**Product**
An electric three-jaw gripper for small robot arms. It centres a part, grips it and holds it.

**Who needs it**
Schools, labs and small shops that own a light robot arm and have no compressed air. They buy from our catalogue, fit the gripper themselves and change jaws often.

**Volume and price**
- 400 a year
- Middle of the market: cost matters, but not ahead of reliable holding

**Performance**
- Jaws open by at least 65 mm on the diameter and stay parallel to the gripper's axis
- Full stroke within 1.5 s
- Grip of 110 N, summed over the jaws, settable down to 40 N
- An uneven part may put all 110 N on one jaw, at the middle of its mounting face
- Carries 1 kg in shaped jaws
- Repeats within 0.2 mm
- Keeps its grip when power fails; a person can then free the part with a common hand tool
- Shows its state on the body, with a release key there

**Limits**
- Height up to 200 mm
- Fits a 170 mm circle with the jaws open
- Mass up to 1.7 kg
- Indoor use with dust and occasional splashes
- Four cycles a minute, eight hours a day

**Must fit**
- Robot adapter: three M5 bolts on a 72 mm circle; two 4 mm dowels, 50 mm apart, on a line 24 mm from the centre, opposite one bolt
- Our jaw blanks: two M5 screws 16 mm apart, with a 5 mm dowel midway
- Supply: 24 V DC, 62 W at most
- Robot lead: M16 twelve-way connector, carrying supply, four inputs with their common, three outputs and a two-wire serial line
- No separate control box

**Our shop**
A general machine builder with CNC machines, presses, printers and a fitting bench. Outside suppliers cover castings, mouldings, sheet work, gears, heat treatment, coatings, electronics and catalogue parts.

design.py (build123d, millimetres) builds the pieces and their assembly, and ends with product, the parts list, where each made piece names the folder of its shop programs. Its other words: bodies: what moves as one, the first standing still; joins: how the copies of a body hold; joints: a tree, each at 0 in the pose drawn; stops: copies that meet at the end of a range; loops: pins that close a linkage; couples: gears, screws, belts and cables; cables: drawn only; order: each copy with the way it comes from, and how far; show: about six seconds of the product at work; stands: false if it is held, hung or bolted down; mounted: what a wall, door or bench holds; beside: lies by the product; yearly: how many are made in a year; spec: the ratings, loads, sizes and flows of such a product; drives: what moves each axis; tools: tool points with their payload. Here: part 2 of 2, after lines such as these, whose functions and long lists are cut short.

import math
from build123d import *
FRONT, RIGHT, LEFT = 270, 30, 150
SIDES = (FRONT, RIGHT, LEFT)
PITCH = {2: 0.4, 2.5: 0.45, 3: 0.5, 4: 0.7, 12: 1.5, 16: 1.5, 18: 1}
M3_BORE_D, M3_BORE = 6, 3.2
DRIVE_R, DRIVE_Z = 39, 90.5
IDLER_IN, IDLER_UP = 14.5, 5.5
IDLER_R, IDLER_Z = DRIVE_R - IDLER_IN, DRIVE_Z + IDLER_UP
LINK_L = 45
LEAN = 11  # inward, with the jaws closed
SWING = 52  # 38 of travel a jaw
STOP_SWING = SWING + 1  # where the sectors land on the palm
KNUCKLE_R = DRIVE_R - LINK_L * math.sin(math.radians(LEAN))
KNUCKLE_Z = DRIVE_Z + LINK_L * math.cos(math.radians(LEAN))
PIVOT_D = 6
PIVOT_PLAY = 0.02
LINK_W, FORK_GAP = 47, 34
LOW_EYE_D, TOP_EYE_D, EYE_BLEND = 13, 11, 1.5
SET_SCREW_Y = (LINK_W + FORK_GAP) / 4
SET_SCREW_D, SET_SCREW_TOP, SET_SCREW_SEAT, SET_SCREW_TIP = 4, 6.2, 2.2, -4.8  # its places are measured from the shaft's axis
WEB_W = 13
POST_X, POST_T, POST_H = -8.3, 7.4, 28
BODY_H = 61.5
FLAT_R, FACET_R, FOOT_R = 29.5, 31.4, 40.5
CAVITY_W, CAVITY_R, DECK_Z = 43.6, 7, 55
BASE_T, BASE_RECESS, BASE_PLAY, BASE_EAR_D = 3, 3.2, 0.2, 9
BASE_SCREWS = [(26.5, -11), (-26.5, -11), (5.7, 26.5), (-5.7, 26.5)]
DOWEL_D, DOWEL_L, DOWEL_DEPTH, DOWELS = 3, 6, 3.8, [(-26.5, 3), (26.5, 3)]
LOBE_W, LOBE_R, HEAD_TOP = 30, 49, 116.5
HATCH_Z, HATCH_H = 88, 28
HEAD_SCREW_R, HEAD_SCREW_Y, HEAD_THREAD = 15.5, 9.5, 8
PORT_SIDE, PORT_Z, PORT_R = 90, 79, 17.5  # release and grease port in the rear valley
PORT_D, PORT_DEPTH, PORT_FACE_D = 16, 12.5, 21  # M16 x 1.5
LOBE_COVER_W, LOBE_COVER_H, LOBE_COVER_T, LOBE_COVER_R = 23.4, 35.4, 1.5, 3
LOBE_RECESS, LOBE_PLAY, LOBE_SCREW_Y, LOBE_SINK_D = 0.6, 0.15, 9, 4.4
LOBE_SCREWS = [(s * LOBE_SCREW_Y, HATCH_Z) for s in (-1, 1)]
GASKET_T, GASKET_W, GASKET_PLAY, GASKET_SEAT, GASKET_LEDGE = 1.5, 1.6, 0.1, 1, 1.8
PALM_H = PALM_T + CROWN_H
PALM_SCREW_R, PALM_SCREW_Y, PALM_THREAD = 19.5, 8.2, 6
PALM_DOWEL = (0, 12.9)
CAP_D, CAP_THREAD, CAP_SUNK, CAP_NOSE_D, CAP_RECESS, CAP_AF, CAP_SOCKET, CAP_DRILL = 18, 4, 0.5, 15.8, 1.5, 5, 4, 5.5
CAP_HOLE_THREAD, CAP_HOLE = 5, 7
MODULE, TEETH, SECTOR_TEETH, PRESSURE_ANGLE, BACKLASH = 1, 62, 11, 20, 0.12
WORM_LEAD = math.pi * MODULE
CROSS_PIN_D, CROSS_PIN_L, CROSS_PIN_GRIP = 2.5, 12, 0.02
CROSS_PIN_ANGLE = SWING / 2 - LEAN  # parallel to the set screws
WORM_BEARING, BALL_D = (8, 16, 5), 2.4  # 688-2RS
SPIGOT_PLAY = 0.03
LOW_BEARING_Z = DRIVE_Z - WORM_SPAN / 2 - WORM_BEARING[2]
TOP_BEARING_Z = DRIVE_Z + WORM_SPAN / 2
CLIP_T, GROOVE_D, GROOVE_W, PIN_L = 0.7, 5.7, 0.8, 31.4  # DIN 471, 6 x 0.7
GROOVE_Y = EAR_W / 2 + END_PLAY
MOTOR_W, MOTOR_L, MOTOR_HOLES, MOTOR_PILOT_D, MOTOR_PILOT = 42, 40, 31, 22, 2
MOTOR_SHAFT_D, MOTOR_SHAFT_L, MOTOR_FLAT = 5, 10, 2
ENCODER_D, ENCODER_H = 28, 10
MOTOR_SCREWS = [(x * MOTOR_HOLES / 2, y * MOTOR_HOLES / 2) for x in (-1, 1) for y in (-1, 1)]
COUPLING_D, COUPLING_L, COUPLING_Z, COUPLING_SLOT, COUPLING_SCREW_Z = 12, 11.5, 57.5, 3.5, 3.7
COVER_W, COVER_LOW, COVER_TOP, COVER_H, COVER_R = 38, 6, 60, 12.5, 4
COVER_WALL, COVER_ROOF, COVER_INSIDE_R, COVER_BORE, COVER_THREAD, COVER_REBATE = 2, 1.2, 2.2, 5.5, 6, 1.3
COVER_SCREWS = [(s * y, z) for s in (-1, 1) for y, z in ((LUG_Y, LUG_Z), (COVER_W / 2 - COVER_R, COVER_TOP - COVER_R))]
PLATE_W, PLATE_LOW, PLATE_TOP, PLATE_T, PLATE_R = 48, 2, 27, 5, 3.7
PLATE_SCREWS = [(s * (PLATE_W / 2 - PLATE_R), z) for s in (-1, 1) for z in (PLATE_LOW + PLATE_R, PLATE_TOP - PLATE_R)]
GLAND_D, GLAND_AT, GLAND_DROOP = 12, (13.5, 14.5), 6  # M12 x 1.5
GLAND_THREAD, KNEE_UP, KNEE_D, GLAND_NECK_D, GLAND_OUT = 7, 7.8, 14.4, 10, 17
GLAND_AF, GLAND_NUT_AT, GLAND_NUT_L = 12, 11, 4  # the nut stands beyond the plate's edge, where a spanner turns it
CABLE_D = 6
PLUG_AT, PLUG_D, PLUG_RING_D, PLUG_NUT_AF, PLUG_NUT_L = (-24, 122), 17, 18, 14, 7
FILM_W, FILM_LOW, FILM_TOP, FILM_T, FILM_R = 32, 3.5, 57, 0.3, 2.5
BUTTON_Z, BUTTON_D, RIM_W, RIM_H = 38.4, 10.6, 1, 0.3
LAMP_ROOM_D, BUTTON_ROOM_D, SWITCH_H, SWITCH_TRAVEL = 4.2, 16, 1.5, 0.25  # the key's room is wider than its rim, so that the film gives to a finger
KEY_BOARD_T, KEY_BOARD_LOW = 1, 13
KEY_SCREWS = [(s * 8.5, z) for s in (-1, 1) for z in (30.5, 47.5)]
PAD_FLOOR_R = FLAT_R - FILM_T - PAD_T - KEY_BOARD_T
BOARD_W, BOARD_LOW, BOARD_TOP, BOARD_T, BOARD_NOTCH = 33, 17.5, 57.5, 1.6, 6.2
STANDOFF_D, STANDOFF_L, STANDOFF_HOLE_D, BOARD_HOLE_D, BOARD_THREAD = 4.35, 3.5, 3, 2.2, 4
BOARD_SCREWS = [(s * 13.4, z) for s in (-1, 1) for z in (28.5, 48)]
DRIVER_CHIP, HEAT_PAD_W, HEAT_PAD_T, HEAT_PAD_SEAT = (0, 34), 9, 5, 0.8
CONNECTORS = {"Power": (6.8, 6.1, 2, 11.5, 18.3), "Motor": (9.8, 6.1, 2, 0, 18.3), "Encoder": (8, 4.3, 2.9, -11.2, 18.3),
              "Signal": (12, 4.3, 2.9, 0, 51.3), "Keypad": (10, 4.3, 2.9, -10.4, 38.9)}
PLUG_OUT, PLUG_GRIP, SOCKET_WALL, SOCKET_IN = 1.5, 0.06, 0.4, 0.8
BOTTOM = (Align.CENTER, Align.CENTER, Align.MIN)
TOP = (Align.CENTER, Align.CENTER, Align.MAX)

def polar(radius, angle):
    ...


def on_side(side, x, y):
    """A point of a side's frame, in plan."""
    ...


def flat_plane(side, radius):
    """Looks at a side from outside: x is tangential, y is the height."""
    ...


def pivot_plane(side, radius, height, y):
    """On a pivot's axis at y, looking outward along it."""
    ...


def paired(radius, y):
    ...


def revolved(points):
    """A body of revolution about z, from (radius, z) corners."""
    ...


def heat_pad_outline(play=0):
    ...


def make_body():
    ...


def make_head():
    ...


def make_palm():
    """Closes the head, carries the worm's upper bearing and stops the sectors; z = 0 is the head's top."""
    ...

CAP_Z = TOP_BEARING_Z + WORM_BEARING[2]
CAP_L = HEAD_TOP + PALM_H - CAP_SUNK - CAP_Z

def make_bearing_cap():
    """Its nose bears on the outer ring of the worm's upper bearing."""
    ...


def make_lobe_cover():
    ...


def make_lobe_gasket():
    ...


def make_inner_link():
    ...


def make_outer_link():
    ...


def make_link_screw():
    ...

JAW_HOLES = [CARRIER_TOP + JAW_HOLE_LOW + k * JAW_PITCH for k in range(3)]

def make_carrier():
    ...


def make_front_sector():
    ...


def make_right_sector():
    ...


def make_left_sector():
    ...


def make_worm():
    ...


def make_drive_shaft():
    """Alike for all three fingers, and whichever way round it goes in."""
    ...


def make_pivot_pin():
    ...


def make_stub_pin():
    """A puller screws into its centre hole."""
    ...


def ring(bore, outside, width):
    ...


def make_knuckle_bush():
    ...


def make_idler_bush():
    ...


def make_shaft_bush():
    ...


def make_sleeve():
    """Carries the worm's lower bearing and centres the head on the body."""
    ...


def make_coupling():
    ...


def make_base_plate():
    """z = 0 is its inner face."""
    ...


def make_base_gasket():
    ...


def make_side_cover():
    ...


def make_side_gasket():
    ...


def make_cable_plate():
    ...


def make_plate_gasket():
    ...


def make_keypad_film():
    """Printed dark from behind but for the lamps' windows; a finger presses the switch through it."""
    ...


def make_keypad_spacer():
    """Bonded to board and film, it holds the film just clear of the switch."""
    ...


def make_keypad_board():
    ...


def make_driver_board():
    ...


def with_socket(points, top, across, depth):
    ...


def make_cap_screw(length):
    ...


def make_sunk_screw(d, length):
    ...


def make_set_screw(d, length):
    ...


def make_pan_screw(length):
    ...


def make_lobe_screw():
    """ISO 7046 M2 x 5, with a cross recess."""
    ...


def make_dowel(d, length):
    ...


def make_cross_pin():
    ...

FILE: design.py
def make_circlip():
    with BuildPart() as clip:
        with BuildSketch():
            with Locations((-0.25, 0)):
                Circle(3.9)
            with Locations(*[polar(4.3, s * 21) for s in (-1, 1)]):
                RectangleRounded(2.6, 2.3, 0.7)
                Circle(0.58, mode=Mode.SUBTRACT)
            Circle(GROOVE_D / 2, mode=Mode.SUBTRACT)
            Rectangle(7, 0.8, align=(Align.MIN, Align.CENTER), mode=Mode.SUBTRACT)
        extrude(amount=CLIP_T)
    return clip.part


def make_inner_ring(bore, outside, width):
    with BuildPart() as part:
        add(ring(bore, bore + 0.32 * (outside - bore), width))
        with Locations((0, 0, width / 2)):
            Torus((bore + outside) / 4, BALL_D / 2 + PIVOT_PLAY, mode=Mode.SUBTRACT)
    return part.part


def make_outer_ring(bore, outside, width):
    seal, race = (bore + 0.32 * (outside - bore)) / 2 + 0.05, outside / 2 - 0.14 * (outside - bore)
    with BuildPart() as part:
        add(revolved([(seal, 0.3), (race, 0.3), (race, 0), (outside / 2, 0), (outside / 2, width), (race, width), (race, width - 0.3), (seal, width - 0.3)]))
        with Locations((0, 0, width / 2)):
            Torus((bore + outside) / 4, BALL_D / 2)
    return part.part


def make_motor_stator():
    """z = 0 is the mounting face."""
    cap = 8
    with BuildPart() as motor:
        for top, length, corner in ((0, cap, 4), (-cap, MOTOR_L - 2 * cap, 6), (cap - MOTOR_L, cap, 4)):
            with BuildSketch(Plane.XY.offset(top)) as plan:
                Rectangle(MOTOR_W, MOTOR_W)
                chamfer(plan.vertices(), corner)
            extrude(amount=-length)
        Cylinder((MOTOR_PILOT_D - SPIGOT_PLAY) / 2, MOTOR_PILOT, align=BOTTOM)
        with Locations((0, 0, -MOTOR_L / 2)):
            Cylinder(13, MOTOR_L - 2 * cap + 2, mode=Mode.SUBTRACT)
        Hole(MOTOR_SHAFT_D / 2 + 0.03)
        with Locations(*MOTOR_SCREWS):
            Hole(3.2 / 2)
    return motor.part


def make_motor_rotor():
    with BuildPart() as rotor:
        with Locations((0, 0, MOTOR_SHAFT_L)):
            Cylinder(MOTOR_SHAFT_D / 2, MOTOR_SHAFT_L + MOTOR_L + 7, align=TOP)
            with Locations((MOTOR_FLAT + 1, 0)):
                Box(2, MOTOR_SHAFT_D, MOTOR_SHAFT_L - 3, align=TOP, mode=Mode.SUBTRACT)
        with Locations((0, 0, -MOTOR_L / 2)):
            Cylinder(12.8, 24)
            Cylinder(4, 25.9)
    return rotor.part


def make_encoder():
    """z = 0 is the motor's rear face."""
    r = ENCODER_D / 2
    return revolved([(0, -ENCODER_H), (r - 1, -ENCODER_H), (r, 1 - ENCODER_H), (r, 0), (4, 0), (4, -1.5), (r - 1.5, -1.5), (r - 1.5, 1.5 - ENCODER_H), (0, 1.5 - ENCODER_H)])


def make_encoder_disc():
    bore = MOTOR_SHAFT_D / 2
    return revolved([(bore, -7), (4.5, -7), (4.5, -4), (11, -4), (11, -3.4), (bore, -3.4)])


def make_port_plug():
    r = PORT_D / 2
    return with_socket([(0, -5), (r - 0.8, -5), (r, -4.2), (r, 0), (10, 0), (10, 2.2), (9.2, 3), (0, 3)], 3, 8, 4)


def make_standoff():
    """Its spigot is soldered into the board, whose back lies at z = 0."""
    bore, spigot, r = 2.25 / 2, 2.8 / 2, STANDOFF_D / 2
    return revolved([(bore, -STANDOFF_L), (r, -STANDOFF_L), (r, 0), (spigot, 0), (spigot, 1.4), (bore, 1.4)])


def make_gland():
    """An elbow: its thread points to -z, and the cable leaves along x."""
    knee, neck, cap, outlet = KNEE_D / 2, GLAND_NECK_D / 2, GLAND_AF / 2 - 0.3, Plane.YZ.shift_origin((0, 0, KNEE_UP))
    with BuildPart() as gland:
        Cylinder(GLAND_D / 2, GLAND_THREAD, align=TOP)
        Cylinder(knee + 0.8, 2, align=BOTTOM)
        Cylinder(knee - 0.4, KNEE_UP, align=BOTTOM)
        with Locations((0, 0, KNEE_UP)):
            Sphere(knee)
        add(outlet * revolved([(0, 0), (neck, 0), (neck, GLAND_NUT_AT), (cap, GLAND_NUT_AT), (cap, GLAND_OUT - 1.2), (cap - 1.2, GLAND_OUT), (0, GLAND_OUT)]))
        with BuildSketch(outlet.offset(GLAND_NUT_AT)):
            RegularPolygon(GLAND_AF / 2, 6, major_radius=False)
        extrude(amount=GLAND_NUT_L)
        with Locations((0, 0, KNEE_UP)):
            Sphere(5, mode=Mode.SUBTRACT)
            Cylinder(4.3, KNEE_UP + GLAND_THREAD, align=TOP, mode=Mode.SUBTRACT)
        with Locations(outlet):
            Cylinder(CABLE_D / 2 + 0.1, GLAND_OUT, align=BOTTOM, mode=Mode.SUBTRACT)
    return gland.part


def make_plug_nut():
    """z = 0 is where the cable enters."""
    mouth, r = CABLE_D / 2 + 1, PLUG_NUT_AF / 2
    with BuildPart() as nut:
        with BuildSketch():
            RegularPolygon(r, 6, major_radius=False)
        extrude(amount=PLUG_NUT_L)
        add(revolved([(mouth, 0), (r - 0.2, 0), (r + 2, 1.3), (r + 2, PLUG_NUT_L), (CABLE_D / 2, PLUG_NUT_L), (CABLE_D / 2, 2), (mouth, 2)]), mode=Mode.INTERSECT)
    return nut.part


def make_cable_plug():
    """z = 0 is where the cable enters its nut."""
    r, barrel, back = PLUG_RING_D / 2, PLUG_D / 2, PLUG_NUT_L
    with BuildPart() as plug:
        add(revolved([(0, back + 2), (CABLE_D / 2, back + 2), (CABLE_D / 2, back), (barrel - 0.6, back), (barrel, back + 0.6), (barrel, 24), (r - 0.3, 24), (r, 24.3),
                      (r, 33.4), (r - 0.6, 34), (r - 1.5, 34), (r - 1.5, 27), (0, 27)]))
        with Locations((0, 0, 27)):
            with PolarLocations(4.5, 9):
                Cylinder(0.5, 5, align=BOTTOM)
            with PolarLocations(1.7, 3):
                Cylinder(0.5, 5, align=BOTTOM)
    return plug.part


def plug_nose(name, grip=0):
    width, depth, height, *_ = CONNECTORS[name]
    with BuildPart() as nose:
        with Locations((0, (depth - 1) / 2, height / 2)):
            Box(width - 4 * SOCKET_WALL, depth - 1, height - 2 * SOCKET_WALL + grip)
            with Locations((width / 2 - 1.5 * SOCKET_WALL, 0, SOCKET_WALL / 2)):
                Box(SOCKET_WALL, depth - 1, SOCKET_WALL)  # key
    return nose.part


def make_socket(name):
    """Stands on z = 0, with its mouth at y = 0."""
    width, depth, height, *_ = CONNECTORS[name]
    with BuildPart() as socket:
        Box(width, depth, height, align=(Align.CENTER, Align.MIN, Align.MIN))
        add(plug_nose(name), mode=Mode.SUBTRACT)
    return socket.part


def make_plug(name):
    width, _, height, *_ = CONNECTORS[name]
    with BuildPart() as plug:
        add(plug_nose(name, PLUG_GRIP))
        with Locations((0, -PLUG_OUT / 2, height / 2)):
            Box(width - SOCKET_WALL, PLUG_OUT, height - SOCKET_WALL)
    return plug.part


def make_switch():
    with BuildPart() as switch:
        Box(5.2, 5.2, 0.8, align=BOTTOM)
        with Locations((0, 0, 0.8)):
            Cylinder(1.05, 0.2 + SWITCH_TRAVEL, align=TOP, mode=Mode.SUBTRACT)
    return switch.part


def make_switch_stem():
    return revolved([(0, 0.6), (1, 0.6), (1, SWITCH_H), (0, SWITCH_H)])


def make_heat_pad():
    with BuildPart() as pad:
        extrude(heat_pad_outline(), HEAT_PAD_T)
    return pad.part


# Places

def turned(side):
    return Rot(0, 0, side)


def on_flat(side, radius, y=0, z=0):
    return flat_plane(side, radius).location * Pos(y, z)


def on_pivot(side, pivot, y):
    return pivot_plane(side, *pivot, y).location


def outer_link_place(side):
    return turned(side) * Pos(DRIVE_R, 0, DRIVE_Z) * Rot(0, -LEAN, 0)


def sector_place(side):
    return turned(side) * Pos(DRIVE_R, 0, DRIVE_Z) * Rot(0, -SWING / 2, 0) * Plane((0, 0, 0), x_dir=(-1, 0, 0), z_dir=(0, 1, 0)).location


def cross_pin_place(side):
    return sector_place(side) * Plane((0, 0, 0), z_dir=(*polar(-1, CROSS_PIN_ANGLE), 0)).location * Pos(0, 0, -CROSS_PIN_L / 2)


def connector_place(name):
    return on_flat(RIGHT, BOARD_R + BOARD_T, *CONNECTORS[name][3:])


DRIVE, IDLER = (DRIVE_R, DRIVE_Z), (IDLER_R, IDLER_Z)
KNUCKLE, INNER_KNUCKLE = (KNUCKLE_R, KNUCKLE_Z), (KNUCKLE_R - IDLER_IN, KNUCKLE_Z + IDLER_UP)
BOTH = [(side, s) for side in SIDES for s in (-1, 1)]
BOARD_R = FLAT_R + STANDOFF_L
WORM_TURN = Rot(0, 0, FRONT + SWING / 2 * TEETH)  # a groove meets each sector's tooth
UPSIDE_DOWN = Rot(0, 180, 0)
GLAND_PLACE = on_flat(LEFT, FLAT_R + PLATE_T, *GLAND_AT) * Rot(0, 0, -GLAND_DROOP)
LOBE_COVER_SEAT_R = LOBE_R - LOBE_RECESS
PLUG_PLACE = Pos(*PLUG_AT, PLUG_RING_D / 2) * Rot(0, 90, 0)
KEY_SOCKET_PLACE = on_flat(FRONT, PAD_FLOOR_R, 0, KEY_BOARD_LOW + SOCKET_IN) * UPSIDE_DOWN

if __name__ == "__main__":
    outer_link, inner_link, carrier, drive_shaft = make_outer_link(), make_inner_link(), make_carrier(), make_drive_shaft()
    pivot_pin, stub_pin, circlip = make_pivot_pin(), make_stub_pin(), make_circlip()
    knuckle_bush, idler_bush, shaft_bush = make_knuckle_bush(), make_idler_bush(), make_shaft_bush()
    worm_inner, worm_outer = make_inner_ring(*WORM_BEARING), make_outer_ring(*WORM_BEARING)
    lobe_cover, lobe_gasket = make_lobe_cover(), make_lobe_gasket()
    head_screw, cover_screw, motor_screw = make_cap_screw(10), make_cap_screw(12), make_cap_screw(45)
    palm_screw, base_screw, plate_screw, keypad_screw = make_sunk_screw(3, 10), make_sunk_screw(3, 8), make_sunk_screw(2.5, 10), make_sunk_screw(2, 6)
    lobe_screw, board_screw, link_screw = make_lobe_screw(), make_pan_screw(8), make_link_screw()
    dowel, cross_pin, standoff = make_dowel(DOWEL_D, DOWEL_L), make_cross_pin(), make_standoff()
    keypad_socket, keypad_plug = make_socket("Keypad"), make_plug("Keypad")
    across, motor_face, motor_back = Rot(-90, 0, 0), Pos(0, 0, DECK_Z), Pos(0, 0, DECK_Z - MOTOR_L)
    knuckles = [(side, pivot, s) for side in SIDES for pivot in (KNUCKLE, INNER_KNUCKLE) for s in (-1, 1)]
    clip_turn = lambda side, pivot, s: Rot(0, 0, {(LEFT, KNUCKLE): 230, (LEFT, INNER_KNUCKLE): 160, (RIGHT, KNUCKLE): 200}.get((side, pivot), 180) * -s)
    assembly = Compound(children=[
        Pos() * make_body(),  # Body-1
        Pos() * make_head(),  # Gear head-1
        Pos(0, 0, HEAD_TOP) * make_palm(),  # Palm cover-1
        Pos(0, 0, CAP_Z) * make_bearing_cap(),  # Bearing cap-1
        on_flat(PORT_SIDE, PORT_R, 0, PORT_Z) * make_port_plug(),  # Port plug-1
        *[Pos(*p, HEAD_TOP + PALM_H) * palm_screw for p in paired(PALM_SCREW_R, PALM_SCREW_Y)],  # Palm screw
        *[Pos(*p, DECK_Z + M3_BORE) * UPSIDE_DOWN * head_screw for p in paired(HEAD_SCREW_R, HEAD_SCREW_Y)],  # Head screw
        *[Pos(*p, BODY_H - DOWEL_L / 2) * dowel for p in DOWELS],  # Dowel
        Pos(*PALM_DOWEL, HEAD_TOP - DOWEL_L / 2) * dowel,  # Dowel-3
        *[on_flat(side, LOBE_COVER_SEAT_R - GASKET_SEAT, 0, HATCH_Z) * lobe_gasket for side in SIDES],  # Lobe gasket
        *[on_flat(side, LOBE_COVER_SEAT_R, 0, HATCH_Z) * lobe_cover for side in SIDES],  # Lobe cover
        *[on_flat(side, LOBE_COVER_SEAT_R + LOBE_COVER_T - 0.1, *p) * lobe_screw for side in SIDES for p in LOBE_SCREWS],  # Lobe screw
        *[outer_link_place(side) * outer_link for side in SIDES],  # Outer link
        *[turned(side) * Pos(IDLER_R, 0, IDLER_Z) * Rot(0, -LEAN, 0) * inner_link for side in SIDES],  # Inner link
        *[turned(side) * Pos(KNUCKLE_R, 0, KNUCKLE_Z) * carrier for side in SIDES],  # Carrier
        *[turned(side) * Pos(r, 0, z) * across * pivot_pin for side in SIDES for r, z in (KNUCKLE, INNER_KNUCKLE)],  # Pivot pin
        *[on_pivot(side, pivot, s * GROOVE_Y) * clip_turn(side, pivot, s) * circlip for side, pivot, s in knuckles],  # Circlip
        *[on_pivot(side, pivot, s * WEB_W / 2) * knuckle_bush for side, pivot, s in knuckles],  # Knuckle bush
        *[on_pivot(side, IDLER, s * LOBE_W / 2) * idler_bush for side, s in BOTH],  # Idler bush
        *[on_pivot(side, DRIVE, s * LOBE_W / 2) * shaft_bush for side, s in BOTH],  # Shaft bush
        *[on_pivot(side, IDLER, s * LINK_W / 2) * stub_pin for side, s in BOTH],  # Stub pin
        *[outer_link_place(side) * across * drive_shaft for side in SIDES],  # Drive shaft
        *[outer_link_place(side) * Pos(0, s * SET_SCREW_Y, 0) * Rot(0, 90, 0) * link_screw for side, s in BOTH],  # Link screw
        sector_place(FRONT) * make_front_sector(),  # Front sector-1
        sector_place(RIGHT) * make_right_sector(),  # Right sector-1
        sector_place(LEFT) * make_left_sector(),  # Left sector-1
        *[cross_pin_place(side) * cross_pin for side in SIDES],  # Cross pin
        Pos(0, 0, DRIVE_Z) * WORM_TURN * make_worm(),  # Worm-1
        *[Pos(0, 0, z) * worm_outer for z in (LOW_BEARING_Z, TOP_BEARING_Z)],  # Worm bearing outer
        *[Pos(0, 0, z) * worm_inner for z in (LOW_BEARING_Z, TOP_BEARING_Z)],  # Worm bearing inner
        Pos(0, 0, BODY_H) * make_sleeve(),  # Bearing sleeve-1
        Pos(0, 0, COUPLING_Z) * WORM_TURN * make_coupling(),  # Coupling-1
        WORM_TURN * Pos(MOTOR_FLAT + 4, 0, COUPLING_Z + COUPLING_SCREW_Z) * Rot(0, 90, 0) * make_set_screw(3, 4),  # Coupling screw-1
        motor_face * make_motor_stator(),  # Motor stator-1
        motor_face * WORM_TURN * make_motor_rotor(),  # Motor rotor-1
        motor_back * make_encoder(),  # Encoder-1
        motor_back * make_encoder_disc(),  # Encoder disc-1
        *[motor_back * Pos(*p) * UPSIDE_DOWN * motor_screw for p in MOTOR_SCREWS],  # Motor screw
        Pos(0, 0, BASE_RECESS + GASKET_SEAT) * UPSIDE_DOWN * make_base_gasket(),  # Base gasket-1
        Pos(0, 0, BASE_RECESS) * UPSIDE_DOWN * make_base_plate(),  # Base plate-1
        *[Pos(*p, BASE_RECESS - BASE_T) * UPSIDE_DOWN * base_screw for p in BASE_SCREWS],  # Base screw
        on_flat(RIGHT, FLAT_R) * make_side_gasket(),  # Side gasket-1
        on_flat(RIGHT, FLAT_R) * make_side_cover(),  # Side cover-1
        *[on_flat(RIGHT, FLAT_R + COVER_H - COVER_BORE, *p) * cover_screw for p in COVER_SCREWS],  # Cover screw
        on_flat(RIGHT, BOARD_R) * make_driver_board(),  # Driver board-1
        *[on_flat(RIGHT, BOARD_R, *p) * standoff for p in BOARD_SCREWS],  # Standoff
        *[on_flat(RIGHT, BOARD_R + BOARD_T, *p) * board_screw for p in BOARD_SCREWS],  # Board screw
        on_flat(RIGHT, FLAT_R - HEAT_PAD_SEAT, *DRIVER_CHIP) * make_heat_pad(),  # Heat pad-1
        connector_place("Power") * make_socket("Power"),  # Power socket-1
        connector_place("Power") * make_plug("Power"),  # Power plug-1
        connector_place("Motor") * make_socket("Motor"),  # Motor socket-1
        connector_place("Motor") * make_plug("Motor"),  # Motor plug-1
        connector_place("Encoder") * make_socket("Encoder"),  # Encoder socket-1
        connector_place("Encoder") * make_plug("Encoder"),  # Encoder plug-1
        connector_place("Signal") * make_socket("Signal"),  # Signal socket-1
        connector_place("Signal") * make_plug("Signal"),  # Signal plug-1
        *[place * keypad_socket for place in (connector_place("Keypad"), KEY_SOCKET_PLACE)],  # Keypad socket
        *[place * keypad_plug for place in (connector_place("Keypad"), KEY_SOCKET_PLACE)],  # Keypad plug
        on_flat(FRONT, PAD_FLOOR_R) * make_keypad_board(),  # Keypad board-1
        on_flat(FRONT, PAD_FLOOR_R + KEY_BOARD_T) * make_keypad_spacer(),  # Keypad spacer-1
        *[on_flat(FRONT, FLAT_R - FILM_T, *p) * keypad_screw for p in KEY_SCREWS],  # Keypad screw
        on_flat(FRONT, PAD_FLOOR_R + KEY_BOARD_T, 0, BUTTON_Z) * make_switch(),  # Release switch-1
        on_flat(FRONT, PAD_FLOOR_R + KEY_BOARD_T, 0, BUTTON_Z) * make_switch_stem(),  # Switch stem-1
        on_flat(FRONT, FLAT_R - FILM_T) * make_keypad_film(),  # Keypad film-1
        on_flat(LEFT, FLAT_R - GASKET_SEAT) * make_plate_gasket(),  # Plate gasket-1
        on_flat(LEFT, FLAT_R) * make_cable_plate(),  # Cable plate-1
        *[on_flat(LEFT, FLAT_R + PLATE_T, *p) * plate_screw for p in PLATE_SCREWS],  # Plate screw
        GLAND_PLACE * make_gland(),  # Cable gland-1
        PLUG_PLACE * make_cable_plug(),  # Cable plug-1
        PLUG_PLACE * make_plug_nut(),  # Plug nut-1
    ])


def copies(name, *numbers):
    return [f"{name}-{n}" for n in numbers]


def every(name, count):
    return copies(name, *range(1, count + 1))


def radial(side, sign=1):
    return [*polar(sign, side), 0]


def tangent(side, sign=1):
    return [*polar(sign, side + 90), 0]


def point(side, radius, y, z):
    return [*on_side(side, radius, y), z]


def made(folder, material, finish):
    return {"folder": folder, "material": material, "finish": finish}


def thread(d, start, end, male=True):
    return {"male": male, "d": d, "pitch": PITCH[d], "from": [0, 0, start], "to": [0, 0, end]}


UP, DOWN = [0, 0, 1], [0, 0, -1]
BLACK, GREY = "#222224 anodised aluminium", "#55565a plastic"
HOUSING, HARD_ALLOY, SHEET, STAINLESS = "aluminium 6061-T6", "aluminium 7075-T6", "aluminium 5052-H32", "stainless steel 303"
SHAFT_STEEL = "stainless steel 420"  # the shafts are hardened to 48 HRC: one jaw may take the whole grip, 5 N m, through the cross holes
BRONZE, ACETAL = "phosphor bronze", "acetal (POM)"
MOTOR = "NEMA 17 closed-loop stepper motor 42 x 40, through-bolt type with 10 mm flatted shaft, 24 V 1.7 A 0.45 N m, with 1000-line 3.3 V differential encoder"
SWITCH = "sealed tactile switch 5.2 x 5.2 x 1.5, operating force 3.5 N, 12 V 50 mA"
CABLE_PLUG = "circular cable plug M16, 12 pins, 3 A"
SERIES = {"Power": "Molex Pico-Lock 1.5 2-way 3.5 A", "Motor": "Molex Pico-Lock 1.5 4-way 3 A", "Encoder": "JST SH 6-way 1 A", "Signal": "JST SH 10-way 1 A", "Keypad": "JST SH 8-way 1 A"}
SECTORS = ("Front sector-1", "Right sector-1", "Left sector-1")
FINGERS = [(k + 1, side, name) for k, (side, name) in enumerate(zip(SIDES, ("front", "right", "left")))]
two = lambda name, k: copies(name, 2 * k - 1, 2 * k)
outer_pair = lambda name, k: copies(name, 4 * k - 3, 4 * k - 2)
inner_pair = lambda name, k: copies(name, 4 * k - 1, 4 * k)

pieces = {
    "Body": made("body", HOUSING, BLACK),
    "Gear head": made("gear_head", HOUSING, BLACK),
    "Palm cover": {**made("palm_cover", HOUSING, BLACK), "threads": [thread(CAP_D, PALM_H, PALM_H - CAP_HOLE_THREAD, male=False)]},
    "Bearing cap": {**made("bearing_cap", HOUSING, BLACK), "threads": [thread(CAP_D, CAP_L - CAP_THREAD, CAP_L)]},
    "Side cover": made("side_cover", HOUSING, BLACK),
    "Cable plate": made("cable_plate", SHEET, BLACK),
    "Lobe cover": made("lobe_cover", SHEET, "#29292b anodised aluminium"),
    "Base plate": made("base_plate", SHEET, BLACK),
    "Outer link": {**made("outer_link", HARD_ALLOY, BLACK),
                   "threads": [{**thread(SET_SCREW_D, 0, 0, male=False), "from": [LOW_EYE_D / 2, y, 0], "to": [SET_SCREW_SEAT, y, 0]} for y in (-SET_SCREW_Y, SET_SCREW_Y)]},
    "Inner link": made("inner_link", HARD_ALLOY, BLACK),
    "Carrier": made("carrier", HARD_ALLOY, BLACK),
    "Pivot pin": made("pivot_pin", STAINLESS, "stainless steel"),
    "Stub pin": made("stub_pin", STAINLESS, "stainless steel"),
    "Drive shaft": made("drive_shaft", SHAFT_STEEL, "stainless steel"),
    "Link screw": {**made("link_screw", SHAFT_STEEL, "stainless steel"), "threads": [thread(SET_SCREW_D, PIVOT_D / 2, SET_SCREW_TOP)]},
    "Knuckle bush": made("knuckle_bush", ACETAL, GREY),
    "Idler bush": made("idler_bush", ACETAL, GREY),
    "Shaft bush": made("shaft_bush", ACETAL, GREY),
    "Front sector": made("front_sector", BRONZE, "bronze"),
    "Right sector": made("right_sector", BRONZE, "bronze"),
    "Left sector": made("left_sector", BRONZE, "bronze"),
    "Worm": made("worm", "case-hardening steel 16MnCr5", "steel"),
    "Coupling": made("coupling", STAINLESS, "stainless steel"),
    "Bearing sleeve": made("bearing_sleeve", HOUSING, "aluminium"),
    "Lobe gasket": made("lobe_gasket", "foam", "black rubber"),
    "Side gasket": made("side_gasket", "foam", "black rubber"),
    "Plate gasket": made("plate_gasket", "foam", "black rubber"),
    "Base gasket": made("base_gasket", "foam", "black rubber"),
    "Keypad film": made("keypad_film", "PET", "#2a2a2c plastic"),
    "Keypad spacer": made("keypad_spacer", "ABS", "black plastic"),
    "Driver board": made("driver_board", "FR4", "green plastic"),
    "Keypad board": made("keypad_board", "FR4", "green plastic"),
    "Motor stator": {"bought": MOTOR, "material": "steel", "finish": "blackened steel", "grams": 220},
    "Motor rotor": {"bought": MOTOR, "material": "steel", "finish": "steel", "grams": 80},
    "Encoder": {"bought": MOTOR, "material": "PC", "finish": "black plastic", "grams": 12},
    "Encoder disc": {"bought": MOTOR, "material": "aluminium", "finish": "aluminium", "grams": 2},
    "Worm bearing outer": {"bought": "BEARING 688"},
    "Worm bearing inner": {"bought": "BEARING 688"},
    "Circlip": {"bought": "circlip DIN 471 6 x 0.7", "material": "stainless spring steel", "finish": "stainless steel", "grams": 0.1, "flexible": True},
    "Dowel": {"bought": "ISO2338 3x6"},
    "Cross pin": {"bought": "heavy-duty coiled spring pin ISO 8748 2.5 x 12", "material": "spring steel", "finish": "blackened steel", "grams": 0.35},
    "Head screw": {"bought": "ISO4762 M3x10"},
    "Cover screw": {"bought": "ISO4762 M3x12", "finish": "blackened steel"},
    "Motor screw": {"bought": "ISO4762 M3x45"},
    "Palm screw": {"bought": "ISO10642 M3x10", "finish": "stainless steel"},
    "Base screw": {"bought": "ISO10642 M3x8"},
    "Plate screw": {"bought": "ISO10642 M2.5x10", "finish": "blackened steel"},
    "Keypad screw": {"bought": "ISO10642 M2x6"},
    "Lobe screw": {"bought": "countersunk cross-head screw ISO 7046 M2 x 5", "material": "stainless steel", "finish": "stainless steel", "grams": 0.15, "threads": [thread(2, -1.1, -5)]},
    "Board screw": {"bought": "ISO7045 M2x8"},
    "Coupling screw": {"bought": "ISO4026 M3x4"},
    "Standoff": {"bought": "solder-on spacer WA-SMST 2.25 x 4.35 x 3.5", "material": "steel", "finish": "zinc steel", "grams": 0.3},
    "Heat pad": {"bought": "thermal gap pad 9 x 9 x 5, 6 W/mK", "material": "silicone", "finish": "#8fa3c0 rubber", "grams": 0.7},
    "Port plug": {"bought": "screw plug M16 x 1.5 with hexagon socket and O-ring", "material": "PA6", "finish": "black plastic", "grams": 2, "threads": [thread(PORT_D, 0, -5)]},
    "Release switch": {"bought": SWITCH, "material": "PA6", "finish": "steel", "grams": 0.1},
    "Switch stem": {"bought": SWITCH, "material": "brass", "finish": "brass", "grams": 0.02},
    "Cable gland": {"bought": "elbow cable gland M12 x 1.5 for a 6 mm cable", "material": "PA6", "finish": "black plastic", "grams": 6, "threads": [thread(GLAND_D, 0, -GLAND_THREAD)]},
    "Cable plug": {"bought": CABLE_PLUG, "material": "brass", "finish": "nickel", "grams": 21},
    "Plug nut": {"bought": CABLE_PLUG, "material": "PA6", "finish": "black plastic", "grams": 1},
    **{f"{name} {half}": {"bought": f"{series} {half}", "material": "PA6", "finish": finish, "grams": 0.2} for name, series in SERIES.items()
       for half, finish in (("socket", "#d9d2bd plastic"), ("plug", "white plastic"))},
}

bodies = {"frame": ["Body-1"], "worm": ["Worm-1", *every("Worm bearing inner", 2)], "rotor": ["Motor rotor-1", "Encoder disc-1", "Coupling-1", "Coupling screw-1"],
          "button": ["Switch stem-1"]}
joints, loops, couples = [], [], []
# Every screw goes in with medium threadlocker, which alone locks the bearing cap; the gland and the head's two joint faces take sealant
joins = [["Worm bearing outer-1", "Bearing sleeve-1", "press"], ["Bearing cap-1", "Palm cover-1", "glue"],
         ["Dowel-1", "Body-1", "press"], ["Dowel-2", "Body-1", "press"], ["Dowel-3", "Gear head-1", "press"],
         ["Keypad film-1", "Body-1", "glue"], ["Keypad film-1", "Keypad spacer-1", "glue"], ["Keypad spacer-1", "Keypad board-1", "glue"],
         ["Release switch-1", "Keypad board-1", "solder"], *[[standoff, "Driver board-1", "solder"] for standoff in every("Standoff", 4)],
         *[[f"{name} socket-1", "Driver board-1", "solder"] for name in CONNECTORS], ["Keypad socket-2", "Keypad board-1", "solder"],
         *[[f"{name} plug-1", f"{name} socket-1", "press"] for name in CONNECTORS], ["Keypad plug-2", "Keypad socket-2", "press"]]

for k, side, name in FINGERS:
    outer, inner, tip = f"{name} outer link", f"{name} inner link", f"{name} carrier"
    wheel, bushes = SECTORS[k - 1], outer_pair("Knuckle bush", k) + inner_pair("Knuckle bush", k)
    bodies[outer] = [f"Outer link-{k}", f"Drive shaft-{k}", wheel, f"Cross pin-{k}", f"Pivot pin-{2 * k - 1}", *two("Link screw", k), *outer_pair("Circlip", k)]
    bodies[inner] = [f"Inner link-{k}", f"Pivot pin-{2 * k}", *two("Stub pin", k), *inner_pair("Circlip", k)]
    bodies[tip] = [f"Carrier-{k}", *bushes]
    hinge = lambda label, on, moves, pivot: {"name": label, "type": "hinge", "on": on, "moves": moves, "at": point(side, pivot[0], 0, pivot[1]), "axis": tangent(side)}
    joints += [hinge(f"{name} finger", "frame", outer, DRIVE), hinge(f"{name} knuckle", outer, tip, KNUCKLE), hinge(f"{name} idler", "frame", inner, IDLER)]
    loops.append({"between": [inner, tip], "at": point(side, INNER_KNUCKLE[0], 0, INNER_KNUCKLE[1]), "axis": tangent(side)})
    joins += [[f"Cross pin-{k}", wheel, "press"], [f"Cross pin-{k}", f"Drive shaft-{k}", "press"],
              *[[pin, f"Inner link-{k}", "press"] for pin in two("Stub pin", k)],
              *[[part, "Gear head-1", "press"] for part in two("Shaft bush", k) + two("Idler bush", k)],
              *[[part, f"Carrier-{k}", "press"] for part in bushes],
              *[[clip, f"Pivot pin-{2 * k - 1}", "snap"] for clip in outer_pair("Circlip", k)],
              *[[clip, f"Pivot pin-{2 * k}", "snap"] for clip in inner_pair("Circlip", k)]]
    if side != FRONT:
        couples.append({"follows": f"{name} finger", "drive": "worm", "ratio": -1 / TEETH, "between": [wheel, "Worm-1"]})
joints[0]["range"] = [0, STOP_SWING]
joints += [{"name": "worm", "type": "hinge", "on": "frame", "moves": "worm", "at": [0, 0, DRIVE_Z], "axis": UP},
           {"name": "motor", "type": "hinge", "on": "frame", "moves": "rotor", "at": [0, 0, DECK_Z], "axis": UP},
           {"name": "release", "type": "slide", "on": "frame", "moves": "button", "at": point(FRONT, FLAT_R, 0, BUTTON_Z), "axis": radial(FRONT, -1), "range": [0, SWITCH_TRAVEL]}]
couples.insert(0, {"follows": "worm", "drive": "front finger", "ratio": -TEETH, "between": ["Worm-1", SECTORS[0]]})
couples.append({"follows": "motor", "drive": "worm", "ratio": 1, "between": ["Coupling-1", "Worm-1"]})


def put(names, way=None, travel=30):
    names = [names] if isinstance(names, str) else list(names)
    return {"put": names, "from": way, "travel": travel} if way else {"put": names}


def from_both_ends(side, *pairs):
    """The two ends of a pivot, each from its own side."""
    return [put([pair[i] for pair in pairs], tangent(side, s), 15) for i, s in enumerate((-1, 1))]


def worm_bearing(n):
    return [f"Worm bearing outer-{n}", f"Worm bearing inner-{n}"]


# The bushes are reamed in line after pressing, and go together greased. Each sector hangs on its two bushes until its shaft comes; their dimples count up anticlockwise.
order = [put("Gear head-1"), put("Dowel-3", UP, 10)]
for k, side, _ in FINGERS:
    order += [{"put": [SECTORS[k - 1]], "path": [radial(side, -11.5), [0, 0, 60]]}, *from_both_ends(side, two("Shaft bush", k), two("Idler bush", k))]
order += [put("Palm cover-1", UP), put(every("Palm screw", 6), UP, 15)]
for k, side, _ in FINGERS:
    outward = list(outer_link_place(side).x_axis.direction)
    order += [put(f"Outer link-{k}", UP, 45), put(f"Drive shaft-{k}", tangent(side), 50), put(two("Link screw", k), outward, 15), put(f"Cross pin-{k}", outward, 25)]
# The open stops time the gears: the worm is screwed in with all three fingers laid against them, and enters only if the sectors are in their order.
# The cap is run down until the worm has no end play, and left there. Worm and teeth get 6 g of NLGI 1 PAO worm-gear grease, which is renewed through the port.
order += [{"put": ["Worm-1"], "path": [[0, 0, -18], [0, 0, -50]], "lead": WORM_LEAD, "at": [0, 0, DRIVE_Z]},
          {"group": "sleeve", "steps": [put("Bearing sleeve-1"), put(worm_bearing(1), UP, 10)]}, put("@sleeve", DOWN),
          {"group": "body", "steps": [put("Body-1"), put(every("Dowel", 2), UP, 10)]}, put("@body", DOWN), put(every("Head screw", 6), DOWN, 70),
          put(worm_bearing(2), UP, 20), put("Bearing cap-1", UP, 15), put("Port plug-1", radial(PORT_SIDE), 25)]
for k, side, _ in FINGERS:
    order += [put(f"Inner link-{k}", list(outer_link_place(side).z_axis.direction), 45), *from_both_ends(side, two("Stub pin", k))]
for k, side, name in FINGERS:
    order += [{"group": f"{name} tip", "steps": [put(f"Carrier-{k}"), *from_both_ends(side, outer_pair("Knuckle bush", k), inner_pair("Knuckle bush", k))]},
              put(f"@{name} tip", UP), put(two("Pivot pin", k), tangent(side), 35), *from_both_ends(side, outer_pair("Circlip", k), inner_pair("Circlip", k)),
              put(f"Lobe gasket-{k}", radial(side), 10), put(f"Lobe cover-{k}", radial(side), 10), put(two("Lobe screw", k), radial(side), 10)]
order += [
    {"group": "motor", "steps": [put(["Motor stator-1", "Motor rotor-1", "Encoder-1", "Encoder disc-1"]), put("Coupling-1", UP, 12),
                                 put("Coupling screw-1", list(WORM_TURN.x_axis.direction), 8)]},
    put("@motor", DOWN, 75), put(every("Motor screw", 4), DOWN, 65),
    {"group": "keypad", "steps": [put("Keypad board-1"), put(["Release switch-1", "Switch stem-1"], radial(FRONT), 5), put("Keypad socket-2", radial(FRONT, -1), 5), put("Keypad plug-2", DOWN, 6),
                                  put("Keypad spacer-1", radial(FRONT), 8)]},
    put("@keypad", radial(FRONT), 12), put(every("Keypad screw", 4), radial(FRONT), 10),
    put("Keypad film-1", radial(FRONT), 5),
    # Plate, gland and cable are one harness, made up and changed as a whole; its two plugs pass the body's windows
    {"group": "harness", "steps": [put("Cable plate-1"), put("Cable gland-1", radial(LEFT), 12)]},
    put("Plate gasket-1", radial(LEFT), 10), put("@harness", radial(LEFT), 10), put(every("Plate screw", 4), radial(LEFT), 12),
    {"group": "driver", "steps": [put("Driver board-1"), put([f"{name} socket-1" for name in CONNECTORS], radial(RIGHT), 5), put(every("Standoff", 4), radial(RIGHT, -1), 5)]},
    put("Heat pad-1", radial(RIGHT), 8), put("@driver", radial(RIGHT), 15), put(every("Board screw", 4), radial(RIGHT), 14),
    *[{"put": [f"{name} plug-1"], "path": [[0, 0, -depth], radial(RIGHT, 10)]} for name, (_, depth, *_) in CONNECTORS.items()],
    put("Side gasket-1", radial(RIGHT), 15), put("Side cover-1", radial(RIGHT), 15), put(every("Cover screw", 4), radial(RIGHT), 20),
    put("Base gasket-1", DOWN, 10), put("Base plate-1", DOWN, 10), put(every("Base screw", 4), DOWN, 12), put(["Cable plug-1", "Plug nut-1"], UP, 20)]


def at(place, spot, way):
    """A point and a direction that are given in a placed piece's own frame."""
    start = (place * Pos(*spot)).position
    return ["frame", list(start), list((place * Pos(*spot) * Pos(*way)).position - start)]


def run(x, y, z, heading):
    return ["frame", [x, y, z], [*polar(1, heading), 0]]


def off_the_driver(name, y=0):
    """Down from a plug, over the board if it has a lane there, and in through the body's window."""
    height, across, mouth = CONNECTORS[name][2:]
    radius, lane = BOARD_R + BOARD_T + (LEAD_OVER if name in LEAD_LANES else height / 2), LEAD_LANES.get(name, across + y)
    over = [["frame", point(RIGHT, radius, lane, z), DOWN] for z in (mouth - 2 * LEAD_BEND, LEAD_Z + LEAD_BEND)] if name in LEAD_LANES else []
    return [at(connector_place(name), (y, -PLUG_OUT, height / 2), (0, -1, 0)), *over, run(*point(RIGHT, radius - LEAD_BEND, lane, LEAD_Z), RIGHT + 180)]


def into_the_gland(y, z):
    return [at(GLAND_PLACE, (y, z, -GLAND_THREAD), (0, 0, 1)), at(GLAND_PLACE, (y, z, KNEE_UP), (0, 0, 1))]


LEAD_BEND, MOTOR_LEAD_R = 7, 20
LEAD_OVER, LEAD_LANES = 3, {"Signal": 5.5, "Keypad": -6}
LEAD_Z = BOARD_LOW + SOCKET_IN - PLUG_OUT - LEAD_BEND
# Supply: 24 V DC, 2.6 A at most, from the robot through the 12-pin plug and the grey cable to the power socket; fuse, reverse diode and a surge clamp (34 V at most) on the driver board.
# 3.3 V, 0.15 A, feeds the controller, the encoder (encoder lead, to a line receiver) and the five lamps and the release switch (keypad lead).
# The signal lead carries RS-485, four isolated inputs of either polarity with their own common, and three PNP outputs that switch the 24 V (0.1 A in all).
# There is no brake: without the supply the worm holds the jaws. After power-up the controller homes against the open stops at a fifth of the current.
cables = [
    {"d": CABLE_D, "finish": "#63646a rubber", "through": [
        at(GLAND_PLACE, (KNEE_D / 4, 0, KNEE_UP), (1, 0, 0)), at(GLAND_PLACE, (GLAND_OUT + 1, 0, KNEE_UP), (1, 0, 0)),
        run(-74, -19.5, 7.5, 178), run(-95, 3.5, 3.1, 90), run(-92, 88, 3.1, 86), run(-58, PLUG_AT[1] - 1, 4.5, 5), at(PLUG_PLACE, (0, 0, 0), (0, 0, 1)), at(PLUG_PLACE, (0, 0, PLUG_NUT_L + 1), (0, 0, 1))]},
    *[{"d": 1.3, "finish": f"{colour} rubber", "through": [*off_the_driver("Power", y), run(4, 19.2 + y, LEAD_Z, 180), run(-18.2 - y, 10 + y / 2, LEAD_Z + 0.6, 245), *into_the_gland(-1.5 - y, -2.2)]}
      for colour, y in (("red", -0.75), ("black", 0.75))],
    {"d": 2.2, "finish": "grey rubber", "through": [*off_the_driver("Signal"), run(0, 16, LEAD_Z - 2, 180), run(-15, 8, LEAD_Z - 1, 235), *into_the_gland(1.4, -2.4)]},
    *[{"d": 1.2, "finish": f"{colour} rubber", "through": [*off_the_driver("Motor", y), ["frame", point(RIGHT, MOTOR_LEAD_R, y, DECK_Z - MOTOR_L), UP]]}
      for colour, y in (("black", -2.25), ("green", -0.75), ("red", 0.75), ("blue", 2.25))],
    {"d": 2, "finish": "black rubber", "through": [*off_the_driver("Encoder"), run(ENCODER_D / 2, 0, LEAD_Z, 180)]},
    {"d": 1.5, "finish": "white rubber", "through": [*off_the_driver("Keypad"), run(17.5, -3, 6.5, 260), run(7, -14.3, 6.5, 200), run(2, -17.5, 6.6, 238),
                                                     at(KEY_SOCKET_PLACE, (0, -PLUG_OUT, CONNECTORS["Keypad"][2] / 2), (0, 1, 0))]},
]

GRIP_FORCE = 110
grip_point = lambda side: point(side, KNUCKLE_R + POST_X - POST_T / 2, 0, KNUCKLE_Z + JAW_HOLES[1])

product = {
    "name": "Electric three-jaw gripper",
    "yearly": 400,
    "pieces": pieces,
    "bodies": bodies,
    "joins": joins,
    "joints": joints,
    "loops": loops,
    "couples": couples,
    "stops": [*[{"joint": f"{name} finger", "at": STOP_SWING, "between": [SECTORS[k - 1], "Palm cover-1"]} for k, _, name in FINGERS],
              {"joint": "release", "at": SWITCH_TRAVEL, "between": ["Switch stem-1", "Release switch-1"]}],
    # The driver gets 0.26 N m from the motor at 506 rpm and 0.37 N m at most, through 62 : 1 at 35% (greased); 49 degrees a second is 72 mm/s on the diameter
    "drives": [{"joint": "front finger", "by": ["Motor stator-1", "Motor rotor-1"], "rated": 5.6, "peak": 8.1, "speed": 49}],
    "tools": [{"on": "Carrier-1", "at": grip_point(FRONT), "payload_kg": 1}],  # in formed jaws
    "cables": cables,
    "order": order,
    "show": [{"move": {"front finger": SWING}, "seconds": 1.6}, {"move": {"front finger": SWING / 3}, "seconds": 1.2}, {"move": {"release": SWITCH_TRAVEL}, "seconds": 0.3},
             {"move": {"release": 0, "front finger": SWING}, "seconds": 1.2}, {"move": {"front finger": 0}, "seconds": 1.6}],
    "stands": False,
    "mounted": ["Body-1"],
    "beside": ["Cable plug-1", "Plug nut-1"],
    "spec": {"size": [None, None, 177], "grams": 1500, "volts": 24, "watts": 62, "mates": [["Body-1", "PCD 72"]],
             "work": [{"drive": "front finger", "by": "motor", "out": "right finger", "travel": STOP_SWING, "newtons": GRIP_FORCE * LINK_L, "rated": 5600}],
             "loads": [{"on": f"Carrier-{k}", "newtons": GRIP_FORCE, "way": radial(side), "at": grip_point(side)} for k, side, _ in FINGERS]},
}
